**Background**

A university nursing laboratory needs a dual-arm mobile manipulator for trials in mock hospital rooms. The robot will drive up to a bed, reach over it, touch and wipe a person's arm, and carry light things. A nurse will also lead it by the hand. Touch must therefore be gentle anywhere along the arms. One robot is needed a year, and students will service it.

**Goals**

- Drive in any direction, also sideways along a bed, at 0.8 m/s or more.
- Two arms of seven axes, each reaching at least 600 mm from the shoulder with 1.5 kg.
- Every arm axis gives under contact and reports its load.
- Shoulder height adjustable from 600 to 1,300 mm, and held without power.
- Soft, smooth hands that a nurse can hold.
- A view of the work ahead, in depth.
- One-hour sessions away from the mains.

**Constraints**

- At most 820 mm wide with the arms hanging, for 900 mm doors. At most 1,800 mm high when driving with the shoulders at 1,200 mm.
- At most 180 kg.
- Arms and height adjustment run on 24 V.
- It must not tip when it brakes with both loaded arms stretched ahead.
- One stop button halts all motion. The arms must not drop suddenly when power goes.
- Dry rooms with level floors, 10 to 30 °C.
- The laboratory supplies two six-axis force sensors, 40 mm across and 14 mm thick. Each end has three M3 threads on a 26 mm circle; the two patterns are turned by 60 degrees.
- Parts and shop work should stay within €120,000.
- The university shop welds, prints and turns. Contract suppliers cast, laminate, mould, mill, cut sheet, grind, harden, coat and assemble electronics.

## Design

**What the loads are**

I allow 5.2 kg for an arm beyond the shoulder and about 28 kg for everything that moves up and down, payloads included. These masses are estimates, to be weighed.

- Shoulder, arm level: the payload takes 1.5 × 9.81 × 0.663 = 9.8 N m and the arm about 14.5, so 24 N m.
- Elbow: 1.5 × 9.81 × 0.385 = 5.7 N m, plus about 4 for the forearm, so 10 N m.
- Height adjustment: 28 × 9.81 = 275 N.

**Decisions**

1. **Four mecanum wheels.** Two driven wheels with castors can't move sideways along a bed. Four steered wheels can, but need eight motors. Mecanum wheels need four.
   - Each wheel is 226 mm across, with six rollers at 45 degrees. A roller is split into three lengths, so its bracket stands between them and nothing projects at the ends.
   - A quarter of the weight, 400 N, at a roller's tip acts 49 mm beyond the bracket. That is 20 N m, or about 200 MPa in the 10 mm axle. If the rigid frame rocks onto two wheels, it doubles. Hence 42CrMo4, quenched and tempered. The axle turns with its rollers, so this bending reverses; its fatigue life at 400 MPa is to be worked out before release.
   - Accelerating 163 kg at 1.5 m/s² takes 245 N, or 7 N m a wheel, and 10 diagonally, where only two wheels drive. The gearmotors give 15.
   - Diagonally those two must turn √2 times as fast as ahead. Gearboxes of 24:1 would allow only 0.63 m/s there, so they have 18:1.

2. **A bolted frame.** A welded frame would need machining after welding to true the motor faces. Two 10 mm side plates carry the gearmotors directly, and 25 mm slotted profile makes the rails and rack. For one robot this is cheap, and it can be altered.

3. **A straight lift, driven by a screw.** A swinging torso with a 350 mm link would give the 700 mm of height, but its pivot would have to hold 28 × 9.81 × 0.35 = 96 N m, and it would throw the mass forward.
   - On a column, a hoisting belt over a 33 mm pulley would load its brake with 4.5 N m. A ball screw of 5 mm lead needs 275 × 0.005 / 2π = 0.22 N m.
   - At 900 N and 100 mm/s the lift delivers 90 W. The motor is rated at 180 W and has a power-off brake.
   - That brake holds the screw only through a belt, and if the belt failed, 28 kg would come down over the bed. A second power-off brake, of 1 N m, therefore sits on the screw's upper end, with an encoder. The motor's controller drops it, with the power on too, as soon as the screw no longer follows the motor.
   - The aluminium column outgrows the steel screw by about 1,250 × 12 × 10⁻⁶ × 20 = 0.3 mm over the temperature range. The lower bearings hold the screw, and the upper one slides in its seat with 1 mm free at each end.
   - The nut's carrier comes out through an 11 mm slot, shut by a steel band. The slot leaves the column weak in torsion, so a post backs it up to 1,000 mm, and a diagonal brace ties it to the frame.

4. **Springs in the joints.** Stiff joints with a force sensor at the hand would feel nothing at the elbow. Each axis therefore has a flat steel spring after its gear, and the spring's twist gives the torque. The shoulder's has 1,390 N m a radian, so 28 N m twists it by 1.2 degrees. Its stress is then estimated at 590 MPa, to be tested, and in all three cartridge sizes at no more than 1,160 once the spring's pins bear; at 50 HRC the steel yields at about 1,480. The springs' fatigue life is still to be calculated.

5. **One cartridge in three sizes.** Ten of the fourteen axes share one layout: hub, crossed-roller bearing, spring, strain-wave gear, frameless motor, encoders and drive board. The bodies are 70, 60 and 50 mm across. Jigs shared within each size and one assembly method serve the price.

   | Axes | Needed, N m | Rated / peak, N m |
   |---|---|---|
   | Shoulder pitch, abduction | 24 | 28 / 40 |
   | Arm roll, elbow | 10 | 11 / 20 |
   | Wrist roll, pitch and yaw both at 45 degrees | 1.4, payload alone | 5 / 8 |
   | Wrist pitch, yaw | 1.6, payload alone | 4 / 6 |
   | Scanner tilt | under 0.2 | 1 / 3 |

   Abduction and elbow have a second bearing opposite the cartridge. Shoulder pitch and both roll axes have their crossed-roller bearings alone; with the arm out sideways the shoulder's bears about 33 N m of tilt. All three are to be checked against their ratings.

6. **Wrist motors in the forearm.** An actuator 44 mm long beside the 62 mm fork would make the wrist 106 mm wide. Two actuators lie crosswise in the 70 mm forearm instead, and steel ropes turn two pulleys of a mitre differential. Turning together they pitch the hand; turning against each other they yaw it.
   - Drum and pulley radii of 16 and 20 mm raise 3.2 N m to 4.0.
   - With both axes at rated torque, a rope set to 100 N pulls 100 + 4 / (2 × 0.020) = 200 N. It breaks at 1,200.

7. **Rubber balls as hands.** A gripper would use up payload and give a nurse edges to hold. A 52 mm ball sits on a stem, which three screws hold to the force sensor, so another tool can replace it once plug, washer and the cemented ball are off their heads. With the stem's end 20 mm beyond the ball's centre, a steel screw head would lie 0.5 mm below the rim of its 16 mm hole. The stem therefore ends at 12 mm, and a cemented plug puts 9.5 mm of rubber over the head.

8. **Lead batteries over the rear axle.** Two of 12 V and 35 Ah in series give 24 V. Lithium would be lighter, but costs more, and here the weight helps. About the front axle the batteries hold 22 × 9.81 × 0.34 = 73 N m. The stretched payloads take 3 × 9.81 × 0.748 = 22, and the arms about 38. The wheels have their own 72 V packs.

9. **No brakes in the arms.** Ten more brakes would lengthen every cartridge. When power or driver is off, transistors on each drive board short the motor, and the arm sinks slowly.

10. **Sensors.** A tilting laser scanner and a camera stand on the torso. A mast carries the stereo camera and a mirror dome. A hand stretched out at shoulder height lies 0.56 m ahead of the camera and 0.37 m below, or 34 degrees down, where a level camera could miss it. Its bracket is therefore bent down by 35 degrees.

**Wiring**

- Four orange cables rise through a chain behind the column to a hub in the torso. The force sensors' leads share the chain.
- Each arm's loom runs through the hollow joints, inside guard tubes that turn with the hubs and keep it off the rotors. Slim plugs part it between joints.
- The stop button works a safety relay. Wheels, arms and lift brake first; then arms, lift and tilt servo lose power, and last the wheels. The servo's 12 V come from the converter, which stays on, so a relay in the torso's hub, held in by the arms' 24 V, cuts them.

**How the pieces are made**

- Arm links, yokes, forks and lift fittings: milled 6061, with inside corners rounded for the cutter.
- Cartridge housings and caps: turned 6061, with mating bores cut in one chucking where they must align. Output hubs are 7075.
- Springs: milled 42CrMo4, hardened, then ground only at their fits.
- Column, rails and posts: sawn 6063 profile, drilled and tapped; the column's slot is milled.
- Brackets, shelf, mast and chest cover: laser-cut and bent 5052. The forearm shells are rolled.
- Roller brackets: laser-cut and bent steel, reamed in line.
- Rollers, balls and their plugs: rubber pressed in simple two-part moulds. The 72 roller pieces need only two shapes.
- Enclosure: laser-cut 4 mm acrylic, partly cemented, which needs no forming tool.
- Band guide, servo stand, motor humps and loop clamps: printed PA12.
- Bought: gear sets, motors, wrist actuators, bearings, ball screw and its brake, guide, batteries, controllers and sensors.

**Assembly and service**

1. Build the lift aside, then screw it to the deck. Press its upper bearing onto the loose screw before the column is lowered over it. The screw's brake goes on above the column's cap.
2. Fit the side plates with their gearmotors, then packs, rails, brace and wheels.
3. Add batteries, rack, shelf and computers.
4. Ream each hub's dowel holes through its own link and mark the pair. Then build the cartridges; the wave generator enters last, while the rotor is turned slowly.
5. Build the wrists, lay on the ropes and set them to 100 N with the jack screws.
6. Fit torso, cover band and arms, then chest cover and enclosure.

For service, the hood comes off after six screws. The lower forearm shell uncovers boards, plugs and rope slides.

**Check against the brief**

- Any direction, 0.8 m/s: met. 600 degrees/s × 0.113 m gives 1.18 m/s, and diagonally 1.18 / √2 = 0.84. Ahead and sideways the controllers keep to 0.89.
- Seven axes, 600 mm: met, 663 mm to the ball's centre.
- 1.5 kg: within the rated torques by estimate; to be tested. Shoulder and elbow have little to spare.
- Yielding, load-sensing axes: met, with fourteen springs and twist sensors; calibration to be tested. That a touch is gentle all along the arms isn't shown: the links are bare aluminium, and their contact force and pressure must be worked out, and speeds or padding chosen to suit, before the robot touches anyone.
- Shoulder height: met, 537 to 1,482 mm between the limit switches. The brakes' hold is to be tested, and how far the torso drops first if the belt fails. Below about 950 mm the elbows must be bent to clear the base, and below about 570 the upper arms raised too.
- Soft, smooth hands: missed at the wrists, whose gears and ropes lie bare to fingers and hair. The balls are soft all round.
- Depth view: to be tested, with the camera's field of view; it looks 35 degrees down, toward the stretched hands.
- One hour: to be tested. Half of 840 Wh leaves 180 W for arms and lift beside a fully loaded 240 W converter. The wheels' two packs hold 72 × 4 = 288 Wh each; what an hour's driving takes from them is to be measured too.
- Width: met, 740 mm over the wheels.
- Height: met, 1,618 mm with the shoulders at 1,200. At the upper limit switch the mast reaches 1,900.
- Mass: met, 160 kg.
- 24 V for arms and lift: met.
- Tipping: to be tested. With the lift up and both arms out I estimate 2.4 m/s², so the wheel controllers are set to 1.5. The short 340 mm wheelbase is the cause.
- One stop button: to be tested. The scanner's tilt servo loses its supply with the arms.
- Power loss: missed for the wheels. They have no parking brakes: without power the robot coasts, and rolls away when someone leans on it, even on a level floor. The arms are to be tested: a loaded, outstretched one should sink at about 10 degrees a second.
- Force sensors: met; both hole patterns match.
- Dry rooms, 10 to 30 °C: the lift allows for the expansion; the rest is to be tested.
- Price: not costed; quotes and shop hours must be added up against the €120,000 before parts are ordered. Profile, bent sheet, lead batteries and the shared cartridge layout serve it.

**To be done next**

The model that follows has neither of these changes yet. Both hold up its release, as does the fatigue calculation for the roller axles.

1. Wheels: add power-off brakes with a hand release, of at most 7 N m a wheel, so that they too stay within 1.5 m/s². Only 20 mm are free between each motor and its controller, and the cable crosses them. To be worked out are the brakes' room, and a release that can be reached from outside the closed base.
2. Wrists: cover gears and ropes with a soft sleeve, which keeps out fingers and hair. To be worked out are its fastening, and a shape that follows 45 degrees of pitch and yaw, passes the sensor's cable loop, isn't drawn into the gears and doesn't falsify the measured torque.

design.py (build123d, millimetres) builds the pieces and their assembly, and ends with product, the parts list, where each made piece names the folder of its shop programs. Part 1 of 5:

FILE: design.py
"""Two series-elastic arms of seven axes on a ball-screw lift and a four-wheel mecanum base."""

import functools
from contextlib import contextmanager
from math import asin, atan2, cos, degrees, hypot, pi, radians, sin, sqrt, tan
from types import SimpleNamespace as Sizes

from build123d import *

# The robot faces -y, its left is +x, and the shoulder axis lies over y = 0.

# ---------------------------------------------------------------- sizes
# Wheels
WHEEL_R, WHEEL_X, WHEEL_BASE = 113, 308, 340
ROLLERS, ROLLER_AT, ROLLER_ANGLE, ROLLER_HALF, AXLE_D = 6, 86, 45, 78, 10
BRACKET_T, BRACKET_W, BRACKET_IN, BRACKET_PITCH = 4, 26, 50, 18
END_ROLLER_FROM = BRACKET_IN / 2 + BRACKET_T + 1.3
CORE_D, CORE_COLLAR, AXLE_HALF, AXLE_GROUND = 14, (20, 2), ROLLER_HALF - 5, AXLE_D - 0.04
HUB_AF, HUB_T, WHEEL_SHAFT, WHEEL_KEY, KEY_TOP = 100, 30, 20, 6, 12.8  # DIN 6885 key 6 x 6
MOTOR_RISE, MOTOR_D = 62, 76
GEARBOX_BOLTS = [(s * y, z) for s in (1, -1) for y, z in ((46, -26), (52, 18))]

# Base frame, of 25 x 25 slotted profile and plates
BASE_Y, BASE_HALF, PROFILE = 255, 310, 25
RAIL_X, RAIL_Z = 190.5, 244.5
SIDE_T, END_T, BASE_LOW, END_BOLT_Z, WINDOW_Z = 10, 6, 68, 115, 132
RAIL_BOLTS = (-265, -97, 97, 265)
CROSS_RAIL_Y, CROSS_BOLT_X = BASE_HALF - PROFILE / 2, 120
DECK_Z, DECK_T, DECK_HALF, DECK_BOLTS = 226, 8, 215, (-115, -38, 38, 115)
DECK_WAYS = [(30, 153, 191), (30, 0, 430), (14, 38, 330)]  # diameter and place of the cables' holes
PACK_BOLTS, PACK_BOLT_Z = (268, 294), 180  # a key reaches them past the wheels
PACK_SWITCH_X, PACK_SWITCH = 120, (130, 80, 60)
CONTROLLER_Y, CONTROLLER_BOLTS = 165, [(-50, 0), (50, 0)]
BATTERY, BATTERY_X, BATTERY_Y, BATTERY_ROD = (130, 195, 165), 112, 425, 104  # over the rear axle
BATTERY_TRAY_T, BATTERY_RECESS = 8, 3
PANEL_AT, FUSE_AT, SMALL_BOLTS = (110, 149), (76, 222), [(-15, 0), (15, 0)]
FUSE_Z = 280
HUMP, HUMP_SPOTS = (62, 44, 10), [(s * 114, 80) for s in (1, -1)]

# Rack and enclosure
POST_X, POST_YS = RAIL_X + PROFILE, (223.5, BASE_Y + CROSS_RAIL_Y)
CASE_HALF, CASE_FRONT, CASE_REAR, CASE_LOW, CASE_TOP, CASE_T = 311, 207, 620, 240, 712, 4
CASE_BOLT_ZS, BEAM_Z = (330, 590), 494
PANEL_FOOT, PANEL_FOOT_W, PANEL_FOOT_T, PANEL_FOOT_BOLTS = 22, 25, 3, [(s * 6.5, 16) for s in (1, -1)]
SHELF_Z, SHELF_T, SHELF_BOLT_ZS, CHAIN_WAY = 513, 3, (538, 562), (-33, 56, 400)
COMPUTER, COMPUTER_AT, COMPUTER_POST = (160, 160, 50), (-116, 378), 74.6
SHELF_UNITS = {"interface": [(128, 290), (128, 375)], "converter": [(128, 470)], "relay": [(0, 490)], "fuses": [(-95, 505)], "shunt": [(-116, 262)]}
STOP_AT, STOP_HOLE = (194, 306), (194, 400)

# Lift; the column's pieces have their origin on the ball screw's axis
SCREW_Y, SCREW_LEAD, COLUMN_W, COLUMN_D = 180, 5, 56, 64
HOUSING_TOP, FOOT_TOP, COLUMN_TOP, CAP_H = 263, 288, 1535, 35
COLUMN_PORTS = [(s * 22.5, t * 26) for s in (1, -1) for t in (1, -1)]
GUIDE_W, GUIDE_H, BLOCK_H, BLOCK_L, BUFFER_H = 42, 9.5, 16, 55, 10
GUIDE_BOLTS = [(s * 11.5, 311.5 + 120 * k) for k in range(11) for s in (1, -1)]
BLOCK_ZS, BLOCK_BOLTS = (-120, -15), [(s * 22.5, t * 10) for s in (1, -1) for t in (1, -1)]
NUT_Z, NUT_Y, NUT_BOLTS = -67.5, -16.5, (-14, 14)
BAND_W, BAND_T, BAND_SCREW_ZS, TAPE_W, TAPE_T = 17, 0.15, (298, 1525), 3, 1  # the slot's cover band, and the magnetic tapes under its edges
BAND_BENDS, BAND_R, BAND_PLAY, BAND_GUIDE_L, BAND_GUIDE_WALL, BAND_GUIDE_BOLTS = (32, 58), 40, 0.4, 136, 2.5, (-7, 7)  # its bow over the nut carrier
BACKING_TOP, BACKING_BOLTS = 1000, (400, 680, 960)
HOUSING_BOLTS = [(-135, -32), (-135, 50), (-55, -33), (32, -33)]
LIFT_MOTOR_AT, NEMA_23, MOTOR_FLANGE_TOP = (-104.7, -5), 47.1, 286
PULLEY_DS, BELT_Z, BELT_WINDOW, FLANGE_BOLT = (33, 22), 243, (-135, 22, 22), 22
LID_BOLTS = [(s * 11, t * 17.5) for s in (1, -1) for t in (1, -1)]
SWITCH_ZS, SWITCH_Y = (470, 1415), 3  # the band guide's magnet passes them at 1.5, 92 and 30 before the buffers meet; the lower stops the torso 120 above the base
CARRIAGE_HALF, CARRIAGE_T = 46, 12
TORSO_BOLTS = [(s * 38, z) for s in (1, -1) for z in (-128, 3)]
BRACE_FOOT, BRACE_L, BRACE_END, BRACE_EAR, BRACE_T = 28, 480, 14, 28, 4
CHAIN_X, CHAIN_W, CHAIN_H, CHAIN_FRONT, CHAIN_R, CHAIN_TOP, CHAIN_END = 1, 58, 34, 257, 45, 1387, -115

# Torso; its origin lies midway between the shoulders
SHOULDER_Z, SHOULDER_X = 1200, 185
TORSO_HALF, TORSO_T, TORSO_LOW, TORSO_TOP, TORSO_FRONT, TORSO_BACK = 100, 10, -181, 47, -75, 120
CREASE_Z, BROW_Y, BROW_R, CHEST_T = -71, -62, 30, 1.5
FLOOR_Z, FLOOR_BOLTS, BACK_BOLTS, TOP_BOLTS = -158, (-55, -2, 62), (-115, -80, -45, -10), (68, 86)
TRAY_Z, TRAY_BOLTS, TOP_T = -84, (-62, -27), 10
CHEST_EDGE_ZS, CHEST_BAR_BOLTS = (-96, -139, -175), [(s * 33, z) for s in (1, -1) for z in (-139, -175)]
RING_D, RING_T, RING_CIRCLE, RING_ANGLES = 122, 6, 100, (0, 45, 135, 180, 225, 270, 315)
TILT_Y, TILT_Z, CRADLE_Z, HORN_X = -28, 92, -20, 33
STAND_BOLTS = [(46, -10), (64, 2)]
SCANNER_BOLTS, CAMERA_X = [(s * 20, t * 20) for s in (1, -1) for t in (1, -1)], -54
MAST_Y, MAST_W, MAST_T, MAST_H, MAST_FOOT_ZS = 44, 46, 2.5, 371, (9, 23)
MAST_ROD_Y, MAST_ROD_Z, MAST_SCREW_Z = 11.5, 165, 153
DOME_Z, DOME_Y, DOME_D, DOME_H, STEREO_Z, STEREO_Y = 325, -36, 64, 42, 337, -132  # from the mast's foot

# Arms
ARM_OFFSET, UPPER_ARM, ELBOW_AHEAD, FOREARM, FLANGE, BALL_AT, BALL_D = 32, 278, 6, 279, 43, 106, 52
ELBOW_POSE = 88
SHOULDER_RANGE, ARM_ROLL_RANGE, WRIST_ROLL_RANGE, WRIST_RANGE = (-48, 120), (-77, 77), (-80, 122), (-45, 45)
OVERRUN, STOP_DEPTH = 3, 3.5  # a stop pin meets its groove's end so many degrees outside the range
YOKE_BACK, YOKE_HALF, CHEEK_IN, CHEEK_T, CHEEK_R = SHOULDER_X - TORSO_HALF - RING_T - 1, 35, 47, 8, 33
TONGUE_BOLTS, CHEEK_BOLTS, CHEEK_BOLT_Z, LEDGE_Z = [(-38, 26), (-38, -26)], (35, 45.5, 56), -30, -39
CAP_CIRCLE, CAP_ANGLES = 57, (0, 90, 145, 215, 270)
ROLL_DROP = 63
ELBOW_Z = ROLL_DROP - UPPER_ARM
ARM_HALF, ARM_PLATE, ARM_FRONT, ARM_FLAT, ARM_REAR, BARREL_R = 36, 5, -39, -22, 48, 38.5
ARM_REAR_BOLTS = [(41, -52), (41, -110), (41, -190), (22, -243)]
ARM_PLATE_BOLTS = [(-21, -50), *ARM_REAR_BOLTS, (-32, -237), (-7, -166)]
ARM_SIDE_SCREWS, ARM_FRONT_SCREWS = [(-15, -28), (15, -28), *ARM_REAR_BOLTS], (25, (-24, -105))  # at the front: degrees from the middle, and levels
ELBOW_HUB_X, FORK_IN, FORK_FLOOR, FORK_HALF, ROLL_HUB_Z = 39, -37, 45, 22, 55
COVER_BOLTS, COVER_CIRCLE = [(45, 7), (45, -7)], 53
TUBE_D, TUBE_WALL, TUBE_FROM, TUBE_TO, TUBE_BOLT_ZS, LOOP_Z = 70, 2, 66, 218, (72, 211), 196
SHELL_ANGLE, SHELL_MIDDLES, SEAM_SCREW_ANGLE, SEAM_SCREW_ZS = 179, {"top": 90, "bottom": 270}, 12, range(90, 191, 20)
STRIP_X, STRIP_YS, STRIP_L = 29.3, (-11, 9), 116
WRIST_GAP, WRIST_HALF, HAND_GAP, HAND_HALF, EAR_R = 25.1, 31, 23.5, 29.5, 14.5
SENSOR_D, SENSOR_T, SENSOR_CIRCLE, BALL_BACK, BALL_SEAT = 40, 14, 26, 20, 12

# Wrist drive: two actuators lie crosswise in the forearm, and each pulls one side of a differential by two ropes
# Rope 1.2, 7 x 19, breaks at 1,200 N, is bent to 26 diameters at the least, and is set to 100 N.
# It pulls 150 N at one axis' rated torque, 200 N at that of both, and 300 N at both peaks.
ROPE_D, ROPE_R, ROPE_X, ROPE_BALL, DRUM_R = 1.2, 20, 20.5, 3.2, 16
ACTUATOR_ZS, ACTUATOR_D, ACTUATOR_BACK, ACTUATOR_SQUARE, ACTUATOR_BOLTS, ACTUATOR_PILOT = {1: 212, -1: 172}, 32, -28, 31, 26.5, 29
DRUM_SHAFT, DRUM_SHAFT_BORE, DRUM_FLAT, DRUM_SHOULDER, DRUM_END = 8, 3, 3.2, 16.5, 28
DRUM_HUB_EDGE, DRUM_SCREW_HEAD, DRUM_SCREW_L, DRUM_SCREW_BORE = 0.2, (9.4, 2.2), 10, 1.5
LUG_X, LUG_IN, LUG_OUT, LUG_LOW, SLIDE_T, SLIDE_EAR, CLAMP_Y, TAKE_UP, KEY_WAY = 10, 20, 28.5, 184, 5, 16, 24, 3, 8
SPIGOT_LOW, WRIST_ROOM, WRIST_FLOOR, POST_D, POST_TOP = 205, (29.5, 234), 244, 10, FOREARM - 25.5
CROSS_HALF, GEAR_BACK, GEAR_TEETH, GEAR_WIDTH, SIDE_GEAR_BOLT, YAW_GEAR_BOLT = 10.5, 17, 30, 5, 9, 10.5
PULLEY_T, GROOVE_W, GROOVE_AT, PULLEY_WRAP = 7, 1.4, 1.4, 135
YAW_STOP_R, ENCODER_D, ENCODER_T, ENCODER_CIRCLE, WRIST_WAY = 10, 22, 5, 17.4, (-7, -17)
WRIST_SPRING = Sizes(spring_d=32, boss_d=13, pads=25, pad_r=3.5, arms=2, screw=168, pin=192, sensor=39,
                     meander=Sizes(first=72, pitch=18.5, crest=3, dip=2.6, eye=(13, 1.5), fold=(10.4, 1.1), root=(54, 78), gap=1.2))

# Joint cartridges; z = 0 is the face of the output hub, and the motor lies below it
SHAFT_D, SHAFT_BORE, BEARING_W, NIP, SHIM_T, DOWEL_AT, ROTOR_FLAT = 12, 9, 5, 0.03, 0.3, 8.5, 5.6
GUARD_D, GUARD_BORE, GUARD_TOP, GUARD_TIGHT = 8, 6.5, -3, 0.008
SPRING_RELIEF, SPRING_PILOT, PAD_KEY, FLEX_BOSS = 0.3, (11, 2.5), (4.5, 1.5), 6
TWIST_PLAY, TWIST_PIN_TOP, TWIST_GROOVE, TWIST_OFFSET, TWIST_GAP = 0.35, -4, (3.2, 2.5), 1.5, 0.5
ENCODER_RING_D, ENCODER_HUB_D, ENCODER_GAP, ENCODER_TRACK = 29, 14.5, 1.3, 11.25
BOARD_D, BOARD_BORE, BOARD_T, BOARD_CIRCLE, BOARD_LIFT, BOARD_GAP = 53, 15.5, 1.6, 34.4, 4, 10
BOARD_ANGLES, LEAD_R, LEAD_ANGLE, LEAD_D, GAP_PAD, GAP_PAD_R = (0, 120, 240), 16.6, -15, 3, (12, 7, 4.5), 19
POWER_ANGLE, PHASE_R, PHASE_PITCH = 315, 24.4, 3.4  # the motor's three solder pads
SOCKET_R, TWIST_SOCKET, MOTOR_SOCKET, JOINT_SOCKET = 22.6, 6, 90, 120  # the sockets
REAR_PADS, TUBE_PADS = [(-17.5, 1.8), (-17.5, -1.8), (-21, 0)], [(-17.5, 5.4), (-17.5, -5.4), (-21, 4.4)]  # plus, minus and CAN pair of the board's two looms
LOOM_D, LOOM_BEND, LOOM_TURN = 2, 7.5, 5  # the arm's four wires, their middle's radius in a bend, and how far behind a guard tube they turn
SUPPLY_PLUG_D, SIGNAL_PLUG_D, PLUG_L, SUPPLY_PLUG_AT, SIGNAL_PLUG_AT = 3.2, 4.5, 18, (1.9, 2), -2.1  # and their places across the loom


def cartridge(**sizes):
    """A cartridge's sizes, and the levels of its stack."""
    c = Sizes(arms=4, **sizes)
    c.seat = -c.neck - BEARING_W
    c.boss = c.seat - c.spring_t
    c.web = c.boss - c.cup
    c.spline = c.web + c.teeth
    c.rear = c.web - 9 - c.stator_l
    c.cap = c.rear - 4
    c.board = c.cap - BOARD_LIFT
    c.end = c.board - 5
    return c


def mirrored_stops(span):
    """Where the stop pin stands on the left and on the right arm."""
    return sum(span) / 2, 180 - sum(span) / 2


# The gear sets are rated 28, 16 and 5.4 N m, and bear peaks of 60, 37 and 19.
# A meander has its first crest and its pitch in degrees, the radii of crests and dips, its eyes and folds as (distance, radius), and its root between two angles.
SHOULDER = cartridge(name="Shoulder", size=20, od=70, ties=62, pilot=54, neck=7, race=(45, 56), mount=62, cup=14, teeth=6, stop=(5, 61, mirrored_stops(SHOULDER_RANGE)),
                     spring_d=52, spring_t=10, pads=38, pad_r=3, boss_d=26, boss_circle=20, pin=4, screw="ISO4762 M3x16", tie_screw="ISO4762 M3x45",
                     meander=Sizes(first=23, pitch=12.5, crest=2.8, dip=2.7, eye=(22.7, 1.8), fold=(17.6, 1.1), root=(10.5, 25.5), gap=1.6),
                     stator_d=54, stator_l=16, rotor_d=34, lead_slant=35, grams=(130, 130, 45, 36), watts=140)
ELBOW = cartridge(name="Elbow", size=17, od=60, ties=54, pilot=46, neck=4, race=(40, 51), mount=65, flange=73, cup=12.5, teeth=5, stop=(4, 57, (150,)),
                  spring_d=47, spring_t=7, pads=33, pad_r=3, boss_d=23.6, boss_circle=18, pin=4, screw="ISO4762 M3x12", tie_screw="ISO4762 M3x35",
                  meander=Sizes(first=29, pitch=12, crest=2.5, dip=2.3, eye=(20.8, 1.6), fold=(15.9, 1), root=(16.5, 31), gap=1.6),
                  stator_d=46, stator_l=12, rotor_d=28, lead_slant=0, grams=(100, 72, 24, 32), watts=80)
ROLL = cartridge(name="Roll", size=14, od=50, ties=44, pilot=38, neck=4, race=(35, 46), mount=57, flange=64, cup=13, teeth=5, stop=(4, 54, mirrored_stops(WRIST_ROLL_RANGE)),
                 spring_d=41, spring_t=5, pads=28, pad_r=2.4, boss_d=21, boss_circle=16, pin=3, screw="ISO4762 M3x10", tie_screw="ISO4762 M3x35",
                 meander=Sizes(first=26.5, pitch=12.5, crest=2.1, dip=1.9, eye=(18.3, 1.2), fold=(13.7, 1), root=(15.5, 27.5), gap=1.1),
                 stator_d=38, stator_l=12, rotor_d=23, lead_slant=0, grams=(60, 52, 16, 27), watts=80)
NOSE_L, NOSE_BORE, NOSE_PILOT, SPIGOT_D, NOSE_WAY = 22, BOARD_D + 1, 2, 25, SHOULDER.end - LOOM_TURN

# Screws: pitch, clearance hole, counterbore; heads: diameter
PITCH = {2: 0.4, 2.5: 0.45, 3: 0.5, 4: 0.7, 5: 0.8, 6: 1, 8: 1.25}
CLEAR = {2: 2.4, 2.5: 2.9, 3: 3.4, 4: 4.5, 5: 5.5, 6: 6.6, 8: 9}
COUNTERBORE = {2.5: 5, 3: 6, 4: 8, 5: 9.5, 6: 11}
RUN_OUT, SHORT_RUN_OUT = 2.5, 1.6  # pitches that a blind hole is drilled past its thread; the short one takes a bottoming tap
CAP_HEAD = {2: 3.8, 2.5: 4.5, 3: 5.5, 4: 7, 5: 8.5, 6: 10, 8: 13}
SCREW_NAMES = {"ISO4762": "Cap screw", "ISO10642": "Countersunk screw", "ISO7380": "Button screw", "ISO4026": "Set screw"}
BALL_BEARINGS = {"686": (6, 13, 5), "6000": (10, 26, 8), "62800": (10, 19, 6), "6801": (12, 21, 5), "6805": (25, 37, 7), "6902": (15, 28, 7), "7001": (12, 28, 8), "MR128": (8, 12, 3.5)}
NAMED_BEARINGS = {"7001": ("angular contact ball bearing 7001, 12 x 28 x 8", 15, 6), "MR128": ("shielded ball bearing MR128, 8 x 12 x 3.5", 0.6, 0.4),
                  "62800": ("sealed ball bearing 62800, 10 x 19 x 6", 4.4, 2)}
TIGHT, WASHER_T, SLOT_WASHER_T = 0.01, 1.6, 2  # a bearing's interference, k5 and N7; a small and a large M6 washer
SLIDING = 0.02  # the play of a bearing ring that slides into place, g6 and G7
PIN_PLAY = 0.05  # two pins that are pressed into a bought gear have this play in its mate, and high-strength retaining compound fills it

PX, NX, PY, NY, PZ, NZ = (1, 0, 0), (-1, 0, 0), (0, 1, 0), (0, -1, 0), (0, 0, 1), (0, 0, -1)
CUT, KEEP = Mode.SUBTRACT, Mode.INTERSECT
AL, AL_SHEET, AL_PROFILE, STAINLESS = "aluminium 6061-T6", "aluminium 5052-H32", "aluminium 6063-T6", "stainless steel 303"
SILVER, BLACK, RUBBER = "aluminium", "black paint", "#2c2e31 rubber"
BLACK_WIRE, RED_WIRE, WHITE_WIRE, ORANGE_WIRE, ROPE = "black rubber", "#b3231c rubber", "#d9d6cc rubber", "#e2571a rubber", "stainless steel"


# ---------------------------------------------------------------- sketches and features
def polar(r, angle):
    return r * cos(radians(angle)), r * sin(radians(angle))


def ring(d, z, angles):
    """Points on a circle about Z."""
    return [(*polar(d / 2, a), z) for a in angles]


def spaced(count, first=0):
    return [first + 360 * k / count for k in range(count)]


def face_of(corners):
    """A face from corners that are (point,), (start, end) or (start, middle, end) of an arc."""
    edges = []
    for this, following in zip(corners, corners[1:] + corners[:1]):
        if len(this) > 1:
            edges.append(Edge.make_three_point_arc(*this) if len(this) == 3 else Edge.make_line(*this))
        if (following[0] - this[-1]).length > 1e-6:
            edges.append(Edge.make_line(this[-1], following[0]))
    face = Face(Wire(edges))
    return face if face.normal_at().Z > 0 else -face


def outline(*points, bevel=False):
    """A closed sketch through (u, v) or (u, v, size): that corner is rounded, or bevelled, by size."""
    corners = []
    for before, point, after in zip(points[-1:] + points[:-1], points, points[1:] + points[:1]):
        at, size = Vector(*point[:2]), sum(point[2:])
        u, v = (Vector(*before[:2]) - at).normalized(), (Vector(*after[:2]) - at).normalized()
        half = radians(u.get_angle(v)) / 2
        if not size:
            corners.append((at,))
        elif bevel:
            corners.append((at + u * size, at + v * size))
        else:
            corners.append((at + u * size / tan(half), at + (u + v).normalized() * (size / sin(half) - size), at + v * size / tan(half)))
    return face_of(corners)


def wrapped(*circles):
    """The sketch that a belt makes anticlockwise round (u, v, radius); it runs inside a negative radius."""
    normals = [atan2(b[1] - a[1], b[0] - a[0]) - pi / 2 + asin((a[2] - b[2]) / hypot(b[0] - a[0], b[1] - a[1])) for a, b in zip(circles, circles[1:] + circles[:1])]
    corners = []
    for (u, v, r), first, last in zip(circles, normals[-1:] + normals[:-1], normals):
        sweep = (last - first) % (2 * pi) - (2 * pi if r < 0 else 0)
        corners.append(tuple(Vector(u + r * cos(first + sweep * f), v + r * sin(first + sweep * f)) for f in ((0, 0.5, 1) if r else (0,))))
    return face_of(corners)


def plate(u0, u1, v0, v1, r=0):
    return outline((u0, v0, r), (u1, v0, r), (u1, v1, r), (u0, v1, r))


def disc(d, u=0, v=0):
    return Face(Wire.make_circle(d / 2, Plane((u, v, 0))))


def hexagon(across_flats, first=0):
    return outline(*[polar(across_flats / sqrt(3), a) for a in spaced(6, first)])


def d_bore(d, flat):
    return disc(d) - plate(flat, d, -d, d)


def arc_slot(r, width, middle, sweep):
    """A slot along an arc about the origin, with round ends."""
    half, first, last = width / 2, middle - sweep / 2, middle + sweep / 2

    def flank(radius, *angles):
        return tuple(Vector(polar(radius, a)) for a in angles)

    def end(angle, s):
        return *flank(r + s * half, angle), Vector(polar(r, angle)) + polar(half, angle + 90 * s), *flank(r - s * half, angle)
    return face_of([flank(r + half, first, middle, last), end(last, 1), flank(r - half, last, middle, first), end(first, -1)])


def along_x(sketch, x0, x1, mode=Mode.ADD):
    """Extrudes a sketch in (y, z)."""
    extrude(Plane.YZ.offset(x0) * sketch, amount=x1 - x0, dir=PX, mode=mode)


def along_y(sketch, y0, y1, mode=Mode.ADD):
    """Extrudes a sketch in (x, z)."""
    extrude(Plane.XZ.offset(-y0) * sketch, amount=y1 - y0, dir=PY, mode=mode)


def along_z(sketch, z0, z1, mode=Mode.ADD):
    """Extrudes a sketch in (x, y)."""
    extrude(Plane.XY.offset(z0) * sketch, amount=z1 - z0, dir=PZ, mode=mode)


def turned(*points, mode=Mode.ADD):
    """Revolves (diameter, z) or (diameter, z, chamfer) about Z."""
    revolve(Plane.XZ * outline(*[(p[0] / 2, *p[1:]) for p in points], bevel=True), Axis.Z, mode=mode)


def sleeve(inside, outside, z0, z1, edge=0):
    turned((inside, z0), (outside, z0, edge), (outside, z1, edge), (inside, z1))


def folded(fold):
    """The section of a bent sheet: fold.line runs along the middle of its thickness, fold.radii are inside radii."""
    line, sides = [Vector(*p) for p in fold.line], []
    ways = [(b - a).normalized() for a, b in zip(line, line[1:])]
    for side in (1, -1):
        points = []
        for at, a, b, r in zip(line, ways[:1] + ways, ways + ways[-1:], (0, *fold.radii, 0)):
            across = Vector(-a.Y - b.Y, a.X + b.X) * (side * fold.t / 2 / (1 + a.dot(b)))
            points.append(((at + across).X, (at + across).Y, r and r + fold.t * (a.cross(b).Z * side < 0)))
        sides += points[::side]
    return outline(*sides)


def slotted_section(cells=1):
    """Slotted profile of 25 x 25 cells in a row, with 6.5 slots and 5 bores."""
    half = PROFILE / 2
    slot = outline((-3.25, half + 1), (-3.25, 10.3), (-7, 10.3), (-7, 8.6), (-2.9, 4.5), (2.9, 4.5), (7, 8.6), (7, 10.3), (3.25, 10.3), (3.25, half + 1))
    section = plate(-half * cells, half * cells, -half, half, 1.5)
    for k in range(cells):
        x = PROFILE * k - half * (cells - 1)
        section -= [disc(5, x), *[Pos(x, 0) * Rot(0, 0, a) * slot for a in [0, 180] + [90] * (k == 0) + [270] * (k == cells - 1)]]
        if k:
            section -= outline((x - half - 3.5, -9.5), (x - half + 3.5, -9.5), (x - half + 6, -3), (x - half + 6, 3), (x - half + 3.5, 9.5), (x - half - 3.5, 9.5), (x - half - 6, 3), (x - half - 6, -3))
    return section


# ---------------------------------------------------------------- holes, and the list of pieces
PIECES, MAKERS, HOLES = {}, {}, {}
making = Sizes(holes=[], drilled=True)


def holes(points, way, d, depth, through=True, **more):
    """Drills from each point along way. more: tap and thread (its depth), ream, sink (diameter), bore (diameter, depth), screw, stage."""
    hole = Sizes(**{"tap": 0, "thread": 0, "ream": False, "sink": 0, "bore": None, "screw": None, "stage": 1, **more}, way=way, d=d, depth=depth, through=through)
    making.holes += [Sizes(**vars(hole), at=tuple(p)) for p in points]
    mouth = (hole.tap or d) / 2
    steps = [(hole.bore[0] / 2, 0), (hole.bore[0] / 2, hole.bore[1]), (mouth, hole.bore[1])] if hole.bore else [(hole.sink / 2, 0), (mouth, hole.sink / 2 - mouth)] if hole.sink else [(mouth, 0)]
    steps += [(mouth, hole.thread), (d / 2, hole.thread), (d / 2, depth)] if 0 < hole.thread < depth else [(mouth, depth)]
    if making.drilled:
        cutter = Solid.revolve(Plane.XZ * outline((0, 0), *steps, (0, depth + (0 if through else 0.3 * d))), 360, Axis.Z)
        add([Location(Plane(p, z_dir=way)) * cutter for p in points], mode=CUT)


def tapped(points, way, m, depth, through=False, run_out=RUN_OUT):
    holes(points, way, m - PITCH[m], depth if through else depth + run_out * PITCH[m], through, tap=m, thread=depth)


def reamed(points, way, d, depth, through=True):
    holes(points, way, d, depth, through, ream=True, sink=d + 0.6)


def screw_holes(points, way, screw, depth, sunk=0, stage=1):
    """Clearance holes, countersunk or counterbored to suit; stage says which screws go in together."""
    m = float(screw.split("M")[1].split("x")[0])
    holes(points, way, CLEAR[m], depth, screw=screw, stage=stage, sink=round(2.24 * m, 2) * screw.startswith("ISO10642"), bore=(COUNTERBORE[m], sunk) if sunk else None)


def face_screws(points, way, depth=7, through=False, stage=1):
    """Countersunk M3 screws in a face."""
    holes(points, way, 3 - PITCH[3], depth if through else depth + 1.25, through, tap=3, thread=depth, sink=6.72, screw="ISO10642 M3x6", stage=stage)


def seat(at, way, d, depth, lip_d, lip_to):
    """A bored bearing seat with a lead-in, a shoulder and the smaller hole behind it."""
    making.holes.append(Sizes(at=at, way=way, d=d, depth=depth, seat=True))
    r = d / 2 if making.drilled else d / 2 - 0.15
    cutter = Solid.revolve(Plane.XZ * outline((0, 0), (r, 0), (r, depth), (lip_d / 2, depth), (lip_d / 2, lip_to), (0, lip_to)), 360, Axis.Z)
    add(Location(Plane(at, z_dir=way)) * cutter, mode=CUT)
    if making.drilled:
        add(Location(Plane(at, z_dir=way)) * Solid.make_cone(d / 2 + 0.3, d / 2 - 0.2, 0.5), mode=CUT)


def listed(name, **entry):
    """Enters a piece in the list; its function is run once."""
    def enter(build):
        @functools.cache
        @functools.wraps(build)
        def make():
            making.holes = HOLES[name] = []
            return build()
        PIECES[name], MAKERS[name], make.title = entry, make, name
        return make
    return enter


def made(name, material, finish=SILVER):
    return listed(name, folder=name.lower().replace(" ", "_"), material=material, finish=finish)


def bought(name, what, grams, finish, **more):
    return listed(name, bought=what, grams=grams, finish=finish, **more)


# ---------------------------------------------------------------- standard parts
def make_screw(standard, m, length):
    with BuildPart() as p:
        tip = [(0, -length), (m, -length, 0.12 * m)]
        if standard == "ISO4762":
            top = m
            turned(*tip, (m, 0), (CAP_HEAD[m], 0), (CAP_HEAD[m], top, 0.1 * m), (0, top))
        elif standard == "ISO10642":
            top = 0
            turned(*tip, (m, -0.62 * m), (2.24 * m, 0), (0, 0))
        elif standard == "ISO7380":
            top, head = 0.55 * m, 10.5 if m == 6 else 1.9 * m
            turned(*tip, (m, 0), (head, 0), (head, 0.1 * m), (0.8 * head, 0.35 * m), (0.45 * head, top), (0, top))
        else:
            top = 0
            turned(*tip, (m, 0), (0, 0))
        along_z(hexagon(m * {"ISO4762": 0.8, "ISO4026": 0.5}.get(standard, 0.64)), top - 0.42 * m, top, CUT)
    return p.part


def screw(spec):
    """The piece for a screw such as ISO4762 M3x10."""
    standard, size = spec.split()
    name = f"{SCREW_NAMES[standard]} {size}"
    return MAKERS.get(name) or listed(name, bought=spec, finish="blackened steel" if standard == "ISO4762" else "stainless steel")(lambda: make_screw(standard, *map(float, size[1:].split("x"))))


def make_sleeve(inside, outside, z0, z1, edge=0):
    with BuildPart() as p:
        sleeve(inside, outside, z0, z1, edge)
    return p.part


def dowel(d, length):
    name = f"Dowel {d}x{length}"
    return MAKERS.get(name) or listed(name, bought=f"ISO2338 {d}x{length}")(lambda: make_sleeve(0, d, 0, length, 0.3))


def bearing(number):
    """Outer and inner ring of a sealed ball bearing."""
    d, outside, width = BALL_BEARINGS[number]
    split = round(d + 0.32 * (outside - d), 1)
    what, *weights = NAMED_BEARINGS.get(number, (f"BEARING {number}", 0, 0))
    rings = ((f"Bearing {number} outer ring", split + 0.5, outside), (f"Bearing {number} inner ring", d, split))
    return [MAKERS.get(name) or listed(name, bought=what, **({"grams": grams, "finish": "steel"} if grams else {}))(functools.partial(make_sleeve, a, b, 0, width))
            for (name, a, b), grams in zip(rings, weights)]


def magnet(d, height):
    name = f"Magnet {d}x{height}"
    return MAKERS.get(name) or listed(name, bought=f"MAGNET {d}x{height}")(lambda: make_sleeve(0, d, 0, height, 0.15))


def make_nut(m, across_flats, height):
    with BuildPart() as p:
        along_z(hexagon(across_flats) - disc(m), 0, height)
    return p.part


def nut(m):
    return MAKERS.get(f"Nut M{m}") or listed(f"Nut M{m}", bought=f"ISO4032 M{m}")(lambda: make_nut(m, *{4: (7, 3.2), 6: (10, 5.2)}[m]))


@listed("Washer M6", bought="ISO7089 M6", finish="blackened steel")
def make_washer():
    return make_sleeve(6.4, 12, 0, WASHER_T)


@bought("Slot washer", "large washer DIN 440 for M6, 6.6 x 22 x 2", 5.4, "zinc steel")
def make_slot_washer():
    """Bridges a profile's slot, so that a bolt bears on the solid corners and not on the lips."""
    return make_sleeve(6.6, 22, 0, SLOT_WASHER_T)


@bought("Cable bush", "rubber cable sleeve for a hole of 10, bore 6, 7 long", 0.5, "black rubber", material="rubber")
def make_cable_bush():
    return make_sleeve(6, 10.3, 0, 7, 0.5)


@listed("Insert M4", bought="INSERT M4x8")
def make_insert():
    return make_sleeve(4, 5, -8, 0)


def make_standoff(m, length, stud):
    with BuildPart() as p:
        along_z(hexagon(1.75 * m), 0, length)
        along_z(disc(m), -stud, 0)
        along_z(disc(m), max(1, length - stud - 2), length, CUT)
    return p.part


def standoff(m, length, stud):
    threads = [{"male": True, "d": m, "pitch": PITCH[m], "from": [0, 0, 0], "to": [0, 0, -stud]}, {"male": False, "d": m, "pitch": PITCH[m], "from": [0, 0, length], "to": [0, 0, max(1, length - stud - 2)]}]
    name = f"Standoff M{m}x{length}"
    return MAKERS.get(name) or bought(name, f"hexagon standoff M{m} x {length}, male and female", round(m * m * length / 50, 1), "blackened steel", threads=threads)(lambda: make_standoff(m, length, stud))


def make_unit(width, depth, height, r=4):
    """A cased unit that stands on z = 0, with two M4 holes beneath."""
    with BuildPart() as p:
        along_z(plate(-width / 2, width / 2, -depth / 2, depth / 2, r), 0, height)
        chamfer(p.edges().group_by(Axis.Z)[-1], 1.5)
        tapped([(x, y, 0) for x, y in SMALL_BOLTS], PZ, 4, 9)
    return p.part


# ---------------------------------------------------------------- wheels; their axle is Z
def roller_radius(s):
    """A roller's radius at s from its middle, so that the rollers together fill the wheel's circle."""
    return WHEEL_R - ROLLER_AT - (s / ROLLER_HALF) ** 2 * 15.5


def roller_section(s0, s1, tip=1):
    crown = [Vector(roller_radius(s), s) for s in (s0, (s0 + s1 - tip) / 2, s1 - tip)]
    return face_of([(Vector(CORE_D / 2, s0),), tuple(crown), (Vector(crown[-1].X - tip, s1),), (Vector(CORE_D / 2, s1),)])


@made("Middle roller", "rubber NR", RUBBER)
def make_middle_roller():
    with BuildPart() as p:
        revolve(Plane.XZ * roller_section(1 - BRACKET_IN / 2, BRACKET_IN / 2 - 1), Axis.Z)
    return p.part


@made("End roller", "rubber NR", RUBBER)
def make_end_roller():
    with BuildPart() as p:
        revolve(Plane.XZ * roller_section(END_ROLLER_FROM, ROLLER_HALF, 3), Axis.Z)
        along_z(disc(CORE_COLLAR[0]), END_ROLLER_FROM, END_ROLLER_FROM + CORE_COLLAR[1], CUT)
    return p.part


@made("Middle core", "steel C45", "steel")
def make_middle_core():
    """The rubber is vulcanised onto it."""
    half = BRACKET_IN / 2 - 1
    with BuildPart() as p:
        sleeve(0, CORE_D, -half, half)
        reamed([(0, 0, half)], NZ, AXLE_D, 2 * half)
    return p.part


@made("End core", "steel C45", "steel")
def make_end_core():
    """The rubber is vulcanised onto it. A screw clamps it on the axle's end, and its collar takes the roller's thrust."""
    collar_d, collar_top = CORE_COLLAR[0], END_ROLLER_FROM + CORE_COLLAR[1]
    with BuildPart() as p:
        turned((0, END_ROLLER_FROM), (collar_d, END_ROLLER_FROM), (collar_d, collar_top), (CORE_D, collar_top), (CORE_D, ROLLER_HALF), (0, ROLLER_HALF))
        holes([(0, 0, END_ROLLER_FROM)], PZ, CLEAR[5], ROLLER_HALF - END_ROLLER_FROM, bore=(AXLE_D, AXLE_HALF - END_ROLLER_FROM))
        screw_holes([(0, 0, ROLLER_HALF)], NZ, "ISO10642 M5x16", ROLLER_HALF - AXLE_HALF)
    return p.part


@made("Roller axle", "alloy steel 42CrMo4", "chrome")
def make_roller_axle():
    with BuildPart() as p:
        sleeve(0, AXLE_GROUND if making.drilled else AXLE_D, -AXLE_HALF, AXLE_HALF, 0.8)
        for s in (1, -1):
            tapped([(0, 0, s * AXLE_HALF)], (0, 0, -s), 5, 13)
    return p.part


@bought("Roller bush", "flanged plain bearing 10 x 12 x 5, polymer", 0.4, "black plastic")
def make_roller_bush():
    with BuildPart() as p:
        turned((AXLE_D + 0.03, -BRACKET_T), (12.04, -BRACKET_T), (12.04, 0), (18, 0), (18, 1), (AXLE_D + 0.03, 1))
    return p.part


EAR_X, EAR_Z = (BRACKET_IN + BRACKET_T) / 2, ROLLER_AT - HUB_AF / 2
ROLLER_FOLD = Sizes(axis="y", t=BRACKET_T, radii=(4.5, 4.5), line=[(-EAR_X, EAR_Z + BRACKET_W / 2), (-EAR_X, BRACKET_T / 2), (EAR_X, BRACKET_T / 2), (EAR_X, EAR_Z + BRACKET_W / 2)])


@made("Roller bracket", "mild steel S235", "blackened steel")
def make_roller_bracket():
    half = BRACKET_W / 2
    with BuildPart() as p:
        along_y(folded(ROLLER_FOLD), -half, half)
        along_x(wrapped((-half, -1, 0), (half, -1, 0), (0, EAR_Z, half)), -BRACKET_IN, BRACKET_IN, KEEP)
        screw_holes([(s * BRACKET_PITCH / 2, 0, BRACKET_T) for s in (1, -1)], NZ, "ISO7380 M5x12", BRACKET_T)
        holes([(-BRACKET_IN / 2 - BRACKET_T, 0, EAR_Z)], PX, 12, BRACKET_IN + 2 * BRACKET_T, ream=True)
    return p.part


def bracket_places(hand):
    return [Rot(0, 0, a) * Location(Plane((HUB_AF / 2, 0, 0), x_dir=(0, *polar(1, hand * ROLLER_ANGLE)), z_dir=PX)) for a in spaced(ROLLERS)]


def wheel_hub(hand):
    """Hexagonal carrier."""
    with BuildPart() as p:
        along_z(hexagon(HUB_AF, 30), -HUB_T / 2, HUB_T / 2)
        if making.drilled:
            along_z(plate(0, KEY_TOP, -WHEEL_KEY / 2, WHEEL_KEY / 2), -HUB_T / 2, HUB_T / 2, CUT)
        reamed([(0, 0, HUB_T / 2)], NZ, WHEEL_SHAFT, HUB_T)
        holes(ring(62, HUB_T / 2, spaced(ROLLERS, 30)), NZ, 18, HUB_T)
        for place in bracket_places(hand):
            tapped([(place * Pos(s * BRACKET_PITCH / 2, 0, 0)).position for s in (1, -1)], tuple(-Plane(place).z_dir), 5, 11)
    return p.part


@made("Right hand wheel hub", AL, "dark grey paint")
def make_right_hand_wheel_hub():
    return wheel_hub(1)


@made("Left hand wheel hub", AL, "dark grey paint")
def make_left_hand_wheel_hub():
    return wheel_hub(-1)


@made("Wheel washer", STAINLESS, "stainless steel")
def make_wheel_washer():
    with BuildPart() as p:
        sleeve(0, 34, 0, 4, 0.5)
        screw_holes([(0, 0, 4)], NZ, "ISO4762 M8x20", 4)
    return p.part


WHEEL_DRIVE = "servo gearmotor 72 V 400 W with encoder, gearbox 18:1"
SIDE_OUT = RAIL_X + SIDE_T / 2
HUB_Z = WHEEL_X - SIDE_OUT


@bought("Wheel gearmotor", WHEEL_DRIVE, 5300, "#8b8780 paint")
def make_wheel_gearmotor():
    """On the outer face of the side plate, with Y up."""
    with BuildPart() as p:
        along_z(wrapped((0, 0, 72), (0, MOTOR_RISE, 42)), 0, 38)
        fillet(p.edges().group_by(Axis.Z)[-1], 5)
        along_z(wrapped((0, 0, 80), (0, MOTOR_RISE, 48)), 14, 24)
        along_z(disc(MOTOR_D, 0, MOTOR_RISE), -100, 0)
        along_z(disc(44, 0, MOTOR_RISE), 38, 46)
        turned((0, 38), (96, 38), (88, 52), (56, 56), (52, 76), (0, 76))
        for angle in range(150, 391, 30):
            along_z(disc(13, *polar(73, angle)), 3, 32)
            along_z(Rot(0, 0, angle) * plate(24, 64, -2, 2), 38, 50)
        along_z(disc(30.2), 60, 76, CUT)
        tapped([(x, y, 0) for x, y in GEARBOX_BOLTS], PZ, 6, 13)
    return p.part


@bought("Wheel shaft", WHEEL_DRIVE, 400, "steel")
def make_wheel_shaft():
    end = HUB_Z + HUB_T / 2 - 1
    with BuildPart() as p:
        turned((0, 60.1), (30, 60.1), (30, HUB_Z - HUB_T / 2), (WHEEL_SHAFT - 0.02, HUB_Z - HUB_T / 2), (WHEEL_SHAFT - 0.02, end, 0.8), (0, end))
        along_z(plate(6.5, WHEEL_SHAFT / 2 + 2.5, 0.02 - WHEEL_KEY / 2, WHEEL_KEY / 2 - 0.02), end - 26, end - 2)
        tapped([(0, 0, end)], NZ, 8, 19)
    return p.part


# ---------------------------------------------------------------- base frame; y counts from the middle of the base
SIDE_TOP, RAIL_TOP, RAIL_IN, RAIL_OUT = RAIL_Z - PROFILE / 2, RAIL_Z + PROFILE / 2, RAIL_X - PROFILE / 2, RAIL_X + PROFILE / 2
DECK_UNDER, BATTERY_Z = DECK_Z - DECK_T, RAIL_TOP + BATTERY_TRAY_T - BATTERY_RECESS
BATTERY_RODS = [(s * BATTERY_X, BATTERY_Y + t * BATTERY_ROD) for s in (1, -1) for t in (1, -1)]

@made("Base side plate", AL)
def make_base_side_plate():
    half, x = BASE_HALF, SIDE_T / 2
    with BuildPart() as p:
        along_x(outline((-half, SIDE_TOP), (-half, BASE_LOW + 28), (28 - half, BASE_LOW), (half - 28, BASE_LOW), (half, BASE_LOW + 28), (half, SIDE_TOP)), -x, x)
        for s in (1, -1):
            along_x(disc(MOTOR_D + 1, s * WHEEL_BASE / 2, WHEEL_R + MOTOR_RISE), -x, x, CUT)
            screw_holes([(-x, s * WHEEL_BASE / 2 + y, WHEEL_R + z) for y, z in GEARBOX_BOLTS], PX, "ISO4762 M6x20", SIDE_T)
            screw_holes([(x, s * y, PACK_BOLT_Z) for y in PACK_BOLTS], NX, "ISO7380 M6x20", SIDE_T, stage=3)
            tapped([(0, s * half, END_BOLT_Z)], (0, -s, 0), 6, 14)
        along_x(plate(-35, 35, DECK_UNDER - 48, DECK_UNDER - 12, 5), -x, x, CUT)  # for the pack's isolator and mains inlet
        screw_holes([(x, y, DECK_Z - DECK_T / 2) for y in DECK_BOLTS], NX, "ISO7380 M5x20", SIDE_T, stage=2)
        tapped([(0, y, SIDE_TOP) for y in RAIL_BOLTS], NZ, 6, 15)
    return p.part


@made("Base end plate", AL, "#a39c93 paint")
def make_base_end_plate():
    top, window = RAIL_TOP, RAIL_IN + 0.5
    half = [(RAIL_OUT - 26, BASE_LOW, 3), (RAIL_OUT, BASE_LOW + 28, 3), (RAIL_OUT, top, 2), (window, top), (window, WINDOW_Z, 12)]
    with BuildPart() as p:
        along_y(outline(*half, *[(-x, *rest) for x, *rest in half[::-1]]), -END_T, 0)
        screw_holes([(s * RAIL_X, -END_T, RAIL_Z) for s in (1, -1)], PY, "ISO7380 M6x12", END_T)
        screw_holes([(s * RAIL_X, -END_T, END_BOLT_Z) for s in (1, -1)], PY, "ISO10642 M6x16", END_T)
    return p.part


BACKING_Y = COLUMN_D / 2 + PROFILE / 2
BELT_COVER_BOLTS = (BELT_WINDOW[0] - 8, BELT_WINDOW[1] + 8)
CHAIN_YS = (CHAIN_FRONT + CHAIN_H / 2, CHAIN_FRONT + CHAIN_H / 2 + 2 * CHAIN_R)


@made("Deck", AL, "#5d5e63 paint")
def make_deck():
    half, low = RAIL_X - SIDE_T / 2, -DECK_T
    with BuildPart() as p:
        along_z(plate(-half, half, -DECK_HALF, DECK_HALF, 2), low, 0)
        for d, x, y in DECK_WAYS:
            along_z(disc(d, x, y - BASE_Y), low, 0, CUT)
        along_z(Pos(0, SCREW_Y - BASE_Y) * plate(*BELT_WINDOW[:2], -BELT_WINDOW[2], BELT_WINDOW[2], 12), low, 0, CUT)  # the belt is changed and tensioned through it
        tapped([(x, SCREW_Y - BASE_Y, low) for x in BELT_COVER_BOLTS], PZ, 4, DECK_T, True)
        for s in (1, -1):
            tapped([(s * half, y, low / 2) for y in DECK_BOLTS], (-s, 0, 0), 5, 13)
            screw_holes([(x, s * CONTROLLER_Y + y, 0) for x, y in CONTROLLER_BOLTS], NZ, "ISO10642 M5x16", DECK_T, stage=2)
            screw_holes([(s * PACK_SWITCH_X + x, y, 0) for x, y in SMALL_BOLTS], NZ, "ISO10642 M4x14", DECK_T, stage=2)
        screw_holes([(x, SCREW_Y - BASE_Y + y, low) for x, y in HOUSING_BOLTS], PZ, "ISO10642 M5x20", DECK_T)
        screw_holes([(s * PROFILE / 2, SCREW_Y - BASE_Y + BACKING_Y, low) for s in (1, -1)], PZ, "ISO4762 M6x60", DECK_T)
        screw_holes([(u + x, v - BASE_Y + y, low) for u, v in (PANEL_AT, FUSE_AT, *HUMP_SPOTS) for x, y in SMALL_BOLTS], PZ, "ISO10642 M4x14", DECK_T)
        screw_holes([(CHAIN_X + x, CHAIN_YS[1] - BASE_Y, low) for x, y in SMALL_BOLTS], PZ, "ISO10642 M4x14", DECK_T, stage=3)
    return p.part


@made("Motor hump", "PA12", "#5d5e63 plastic")
def make_motor_hump():
    """Arches over a front wheel's motor."""
    width, depth, height = HUMP
    crown = (Vector(depth / 2, 2), Vector(0, height), Vector(-depth / 2, 2))
    with BuildPart() as p:
        along_x(face_of([(Vector(-depth / 2, 0),), (Vector(depth / 2, 0),), crown]), -width / 2, width / 2)
        for x, y in SMALL_BOLTS:
            along_z(disc(5, x, y), 0, height - 1.5, CUT)
    return p.part


def cross_holes(levels, way):
    """M6 clearance holes across a profile that lies along Z."""
    holes([(-way[0] * PROFILE / 2, -way[1] * PROFILE / 2, z) for z in levels], way, CLEAR[6], PROFILE)


def end_thread(z, way, depth, xs=(0,)):
    holes([(x, 0, z) for x in xs], way, 5, depth + 3, False, tap=6, thread=depth)


@made("Side rail", AL_PROFILE)
def make_side_rail():
    """Z runs to the rear, and Y down."""
    with BuildPart() as p:
        along_z(slotted_section(), -BASE_HALF, BASE_HALF)
        cross_holes(RAIL_BOLTS, PY)
        cross_holes((-CROSS_RAIL_Y, POST_YS[0] - BASE_Y, CROSS_RAIL_Y), PX)
        end_thread(BASE_HALF, NZ, 8)
        end_thread(-BASE_HALF, PZ, 8)
    return p.part


@made("Cross rail", AL_PROFILE)
def make_cross_rail():
    with BuildPart() as p:
        along_z(slotted_section(), -RAIL_IN, RAIL_IN)
        cross_holes((-CROSS_BOLT_X, CROSS_BOLT_X), PX)
        end_thread(RAIL_IN, NZ, 15)
        end_thread(-RAIL_IN, PZ, 15)
    return p.part


@made("Brace", AL_PROFILE)
def make_brace():
    with BuildPart() as p:
        along_z(slotted_section(), -BRACE_END, BRACE_L + BRACE_END)
        cross_holes((0, BRACE_L), PY)
    return p.part


BRACE_FOLD = Sizes(axis="x", t=BRACE_T, radii=(5,), line=[(-BRACE_EAR, BRACE_T / 2), (-BRACE_T / 2, BRACE_T / 2), (-BRACE_T / 2, BRACE_FOOT + PROFILE / 2)])
BRACE_BOLT_Y = -18


@made("Brace bracket", AL_SHEET)
def make_brace_bracket():
    half = PROFILE / 2
    with BuildPart() as p:
        along_x(folded(BRACE_FOLD), -half, half)
        along_y(wrapped((-half, -1, 0), (half, -1, 0), (0, BRACE_FOOT, half)), -BRACE_EAR, 0, KEEP)
        holes([(0, BRACE_BOLT_Y, BRACE_T)], NZ, CLEAR[6], BRACE_T)
        holes([(0, 0, BRACE_FOOT)], NY, CLEAR[6], BRACE_T)
    return p.part


@bought("Drive battery", "NiMH traction pack 72 V 4 Ah with fuse, protection and thermistor", 9500, "#3c3f46 plastic")
def make_drive_battery():
    nose, back, half = -BASE_HALF - 26, -DECK_HALF - 2, 172
    with BuildPart() as p:
        along_x(outline((back, WINDOW_Z + 4), (back, 227, 4), (nose + 14, 227, 10), (nose, 186, 5), (nose + 2, 152, 5), (nose + 22, WINDOW_Z + 4, 5)), -half, half)
        along_x(plate(-PACK_BOLTS[1] - 14, -PACK_BOLTS[0] + 14, PACK_BOLT_Z - 16, PACK_BOLT_Z + 16, 6), SIDE_T / 2 - RAIL_X, RAIL_X - SIDE_T / 2)
        with Locations((0, back - 34, 228.5)), GridLocations(23, 0, 14, 1):
            Box(17, 56, 3)
        along_x(plate(nose - 2, nose + 4, 181, 185), -half, half)
        for s in (1, -1):
            tapped([(s * (RAIL_X - SIDE_T / 2), -y, PACK_BOLT_Z) for y in PACK_BOLTS], (-s, 0, 0), 6, 13)
    return p.part


@bought("Wheel controller", "two-axis servo controller 72 V 2 x 15 A with CAN and stop input", 2200, "dark grey paint")
def make_wheel_controller():
    with BuildPart() as p:
        along_z(plate(-75, 75, -44, 44, 6), -70, 0)
        tapped([(x, y, 0) for x, y in CONTROLLER_BOLTS], NZ, 5, 11)
    return p.part


@bought("Pack switch", "isolator and contactor 72 V 30 A with mains charger 85 V 1.5 A, for one traction pack", 1300, "dark grey paint")
def make_pack_switch():
    """Hangs under the deck, with knob and mains inlet toward +x."""
    width, depth, height = PACK_SWITCH
    with BuildPart() as p:
        along_z(plate(-width / 2, width / 2, -depth / 2, depth / 2, 3), -height, 0)
        along_x(disc(26, -18, -height / 2), width / 2, width / 2 + 5)
        along_x(plate(-21, -15, -height / 2 - 13, 13 - height / 2, 2), width / 2, width / 2 + 16)
        along_x(plate(1, 31, -height / 2 - 11, 11 - height / 2, 3), width / 2, width / 2 + 4)
        along_x(plate(4, 28, -height / 2 - 8, 8 - height / 2, 2), width / 2 - 12, width / 2 + 4, CUT)
        tapped([(x, y, 0) for x, y in SMALL_BOLTS], NZ, 4, 9)
    return p.part


@bought("Base switch panel", "operator panel of the base with three push buttons and USB", 150, "#c9c9c4 plastic")
def make_base_switch_panel():
    with BuildPart() as p:
        along_z(plate(-22, 22, -45, 35, 3), 0, 16)
        for y in (-30, -6, 18):
            along_z(plate(-9, 9, y - 8, y + 8, 1), 16, 21)
        tapped([(x, y, 0) for x, y in SMALL_BOLTS], PZ, 4, 9)
    return p.part


@bought("Fuse box", "isolator and fuse box 24 V 80 A with charging socket", 300, "#c4c4c0 plastic")
def make_fuse_box():
    return make_unit(46, 40, 45, 2)


@bought("Battery", "sealed lead battery 12 V 35 Ah", 11000, "dark grey plastic")
def make_battery():
    width, depth, height = BATTERY
    with BuildPart() as p:
        along_z(plate(-width / 2, width / 2, -depth / 2, depth / 2, 4), 0, height)
        for s in (1, -1):
            along_z(disc(14, -45, s * 75), height, height + 8)
    return p.part


@made("Battery tray", AL)
def make_battery_tray():
    """Lies on the side rails under their rear bolts. Each battery stands in a recess, and the hold-down rods stay in their threads."""
    half, reach, top, (width, depth, _) = RAIL_OUT - 1, BATTERY_ROD + 12, RAIL_TOP + BATTERY_TRAY_T, BATTERY
    with BuildPart() as p:
        along_z(plate(-half, half, BATTERY_Y - reach, BATTERY_Y + reach, 5) - plate(-42, 42, 0, BATTERY_Y + 30, 12), RAIL_TOP, top)
        for s in (1, -1):
            along_z(Pos(s * BATTERY_X, BATTERY_Y) * plate(-width / 2 - 1, width / 2 + 1, -depth / 2 - 1, depth / 2 + 1, 6.5), BATTERY_Z, top, CUT)
        screw_holes([(s * RAIL_X, BASE_Y + y, top) for s in (1, -1) for y in RAIL_BOLTS[2:]], NZ, "ISO7380 M6x45", BATTERY_TRAY_T)
        tapped([(*spot, top) for spot in BATTERY_RODS], NZ, 6, BATTERY_TRAY_T, True)
    return p.part


@made("Battery bar", AL)
def make_battery_bar():
    """Holds a battery down."""
    with BuildPart() as p:
        along_z(plate(-15, 15, -BATTERY_ROD - 10, BATTERY_ROD + 10, 5), 0, 6)
        holes([(0, s * BATTERY_ROD, 6) for s in (1, -1)], NZ, CLEAR[6], 6)
    return p.part


@listed("Battery rod", bought="ROD M6x190")
def make_battery_rod():
    return make_sleeve(0, 6, -190, 0, 0.6)


# ---------------------------------------------------------------- rack and enclosure
@made("Rack post", AL_PROFILE)
def make_rack_post():
    with BuildPart() as p:
        along_z(slotted_section(), SIDE_TOP, CASE_TOP - CASE_T)
        cross_holes((RAIL_Z, *SHELF_BOLT_ZS), PX)
        cross_holes((*CASE_BOLT_ZS, BEAM_Z), PY)
        end_thread(CASE_TOP - CASE_T, NZ, 14)
    return p.part


@made("Rack beam", AL_PROFILE)
def make_rack_beam():
    half = CASE_HALF - CASE_T
    with BuildPart() as p:
        along_z(slotted_section(), -half, half)
        cross_holes((-POST_X, POST_X), NX)
        end_thread(half, NZ, 14)
        end_thread(-half, PZ, 14)
    return p.part


SHELF_X, SHELF_RIM = RAIL_OUT - SHELF_T / 2, SHELF_BOLT_ZS[1] + 12 - SHELF_Z
SHELF_FOLD = Sizes(axis="y", t=SHELF_T, radii=(3.75, 3.75), line=[(-SHELF_X, SHELF_RIM), (-SHELF_X, -SHELF_T / 2), (SHELF_X, -SHELF_T / 2), (SHELF_X, SHELF_RIM)])
COMPUTER_POSTS = [(s * COMPUTER_POST, t * COMPUTER_POST) for s in (1, -1) for t in (1, -1)]


@made("Shelf", AL_SHEET, "white paint")
def make_shelf():
    front, rear = POST_YS[0] - PROFILE / 2 + 1, POST_YS[1] + PROFILE / 2 - 1
    with BuildPart() as p:
        along_y(folded(SHELF_FOLD), front, rear)
        along_z(plate(CHAIN_WAY[0], CHAIN_WAY[1], front - 20, CHAIN_WAY[2], 10), -SHELF_T, 0, CUT)
        for s in (1, -1):
            screw_holes([(s * (RAIL_OUT - SHELF_T), y, z - SHELF_Z) for y in POST_YS for z in SHELF_BOLT_ZS], (s, 0, 0), "ISO7380 M6x40", SHELF_T, stage=2)
        holes([(COMPUTER_AT[0] + x, COMPUTER_AT[1] + y, 0) for x, y in COMPUTER_POSTS], NZ, CLEAR[4], SHELF_T)
        screw_holes([(x + u, y + v, -SHELF_T) for spots in SHELF_UNITS.values() for x, y in spots for u, v in SMALL_BOLTS], PZ, "ISO7380 M4x10", SHELF_T)
    return p.part


@made("Computer lid", AL_SHEET)
def make_computer_lid():
    """Holds the two computers down between their four posts."""
    half = COMPUTER_POST + 7
    with BuildPart() as p:
        along_z(plate(-half, half, -half, half, 6) - disc(120), 0, 2)
        screw_holes([(x, y, 2) for x, y in COMPUTER_POSTS], NZ, "ISO7380 M4x10", 2)
    return p.part


@bought("Computer", "small form computer 18 V 85 W", 1310, "#dcdcdc plastic")
def make_computer():
    width, depth, height = COMPUTER
    with BuildPart() as p:
        along_z(plate(-width / 2, width / 2, -depth / 2, depth / 2, 28), 0, height)
        chamfer(p.edges().filter_by(Axis.Z, reverse=True), 1.5)
    return p.part


@bought("Sensor interface", "force sensor interface 12 V 4 W with Ethernet", 700, "light grey paint")
def make_sensor_interface():
    return make_unit(125, 70, 50)


@bought("Converter", "DC converter 24 V to 18 V 200 W and 12 V 40 W", 900, SILVER)
def make_converter():
    return make_unit(125, 90, 45)


@bought("Safety relay", "two-channel safety relay, stop category 1, with a 2 A fuse of its own and a contactor 24 V 80 A", 800, "yellow plastic")
def make_safety_relay():
    return make_unit(70, 100, 80)


@bought("Fuse block", "covered fuse block 24 V with two feeds, return bar and five blade fuses 15 A", 200, "black plastic")
def make_fuse_block():
    """One fuse each for converter, shunt regulator, lift and the two arms."""
    return make_unit(90, 60, 35)


@bought("Shunt regulator", "shunt regulator for a 24 V bus with its brake resistor, clamps at 31 V", 300, "dark grey paint")
def make_shunt_regulator():
    """Burns what arms and lift feed back once the contactor has opened."""
    return make_unit(90, 60, 20)


CASE_FINISH = "#101114 plastic"


def front_panel(*inner_edge):
    """Stands in x from the middle outward, y = 0 at its outer face."""
    along_y(outline((CASE_HALF, CASE_LOW), (CASE_HALF, CASE_TOP - CASE_T), *inner_edge, (RAIL_OUT + 2, CASE_LOW)), 0, CASE_T)
    holes([(POST_X, 0, z) for z in CASE_BOLT_ZS], PY, CLEAR[6], CASE_T)
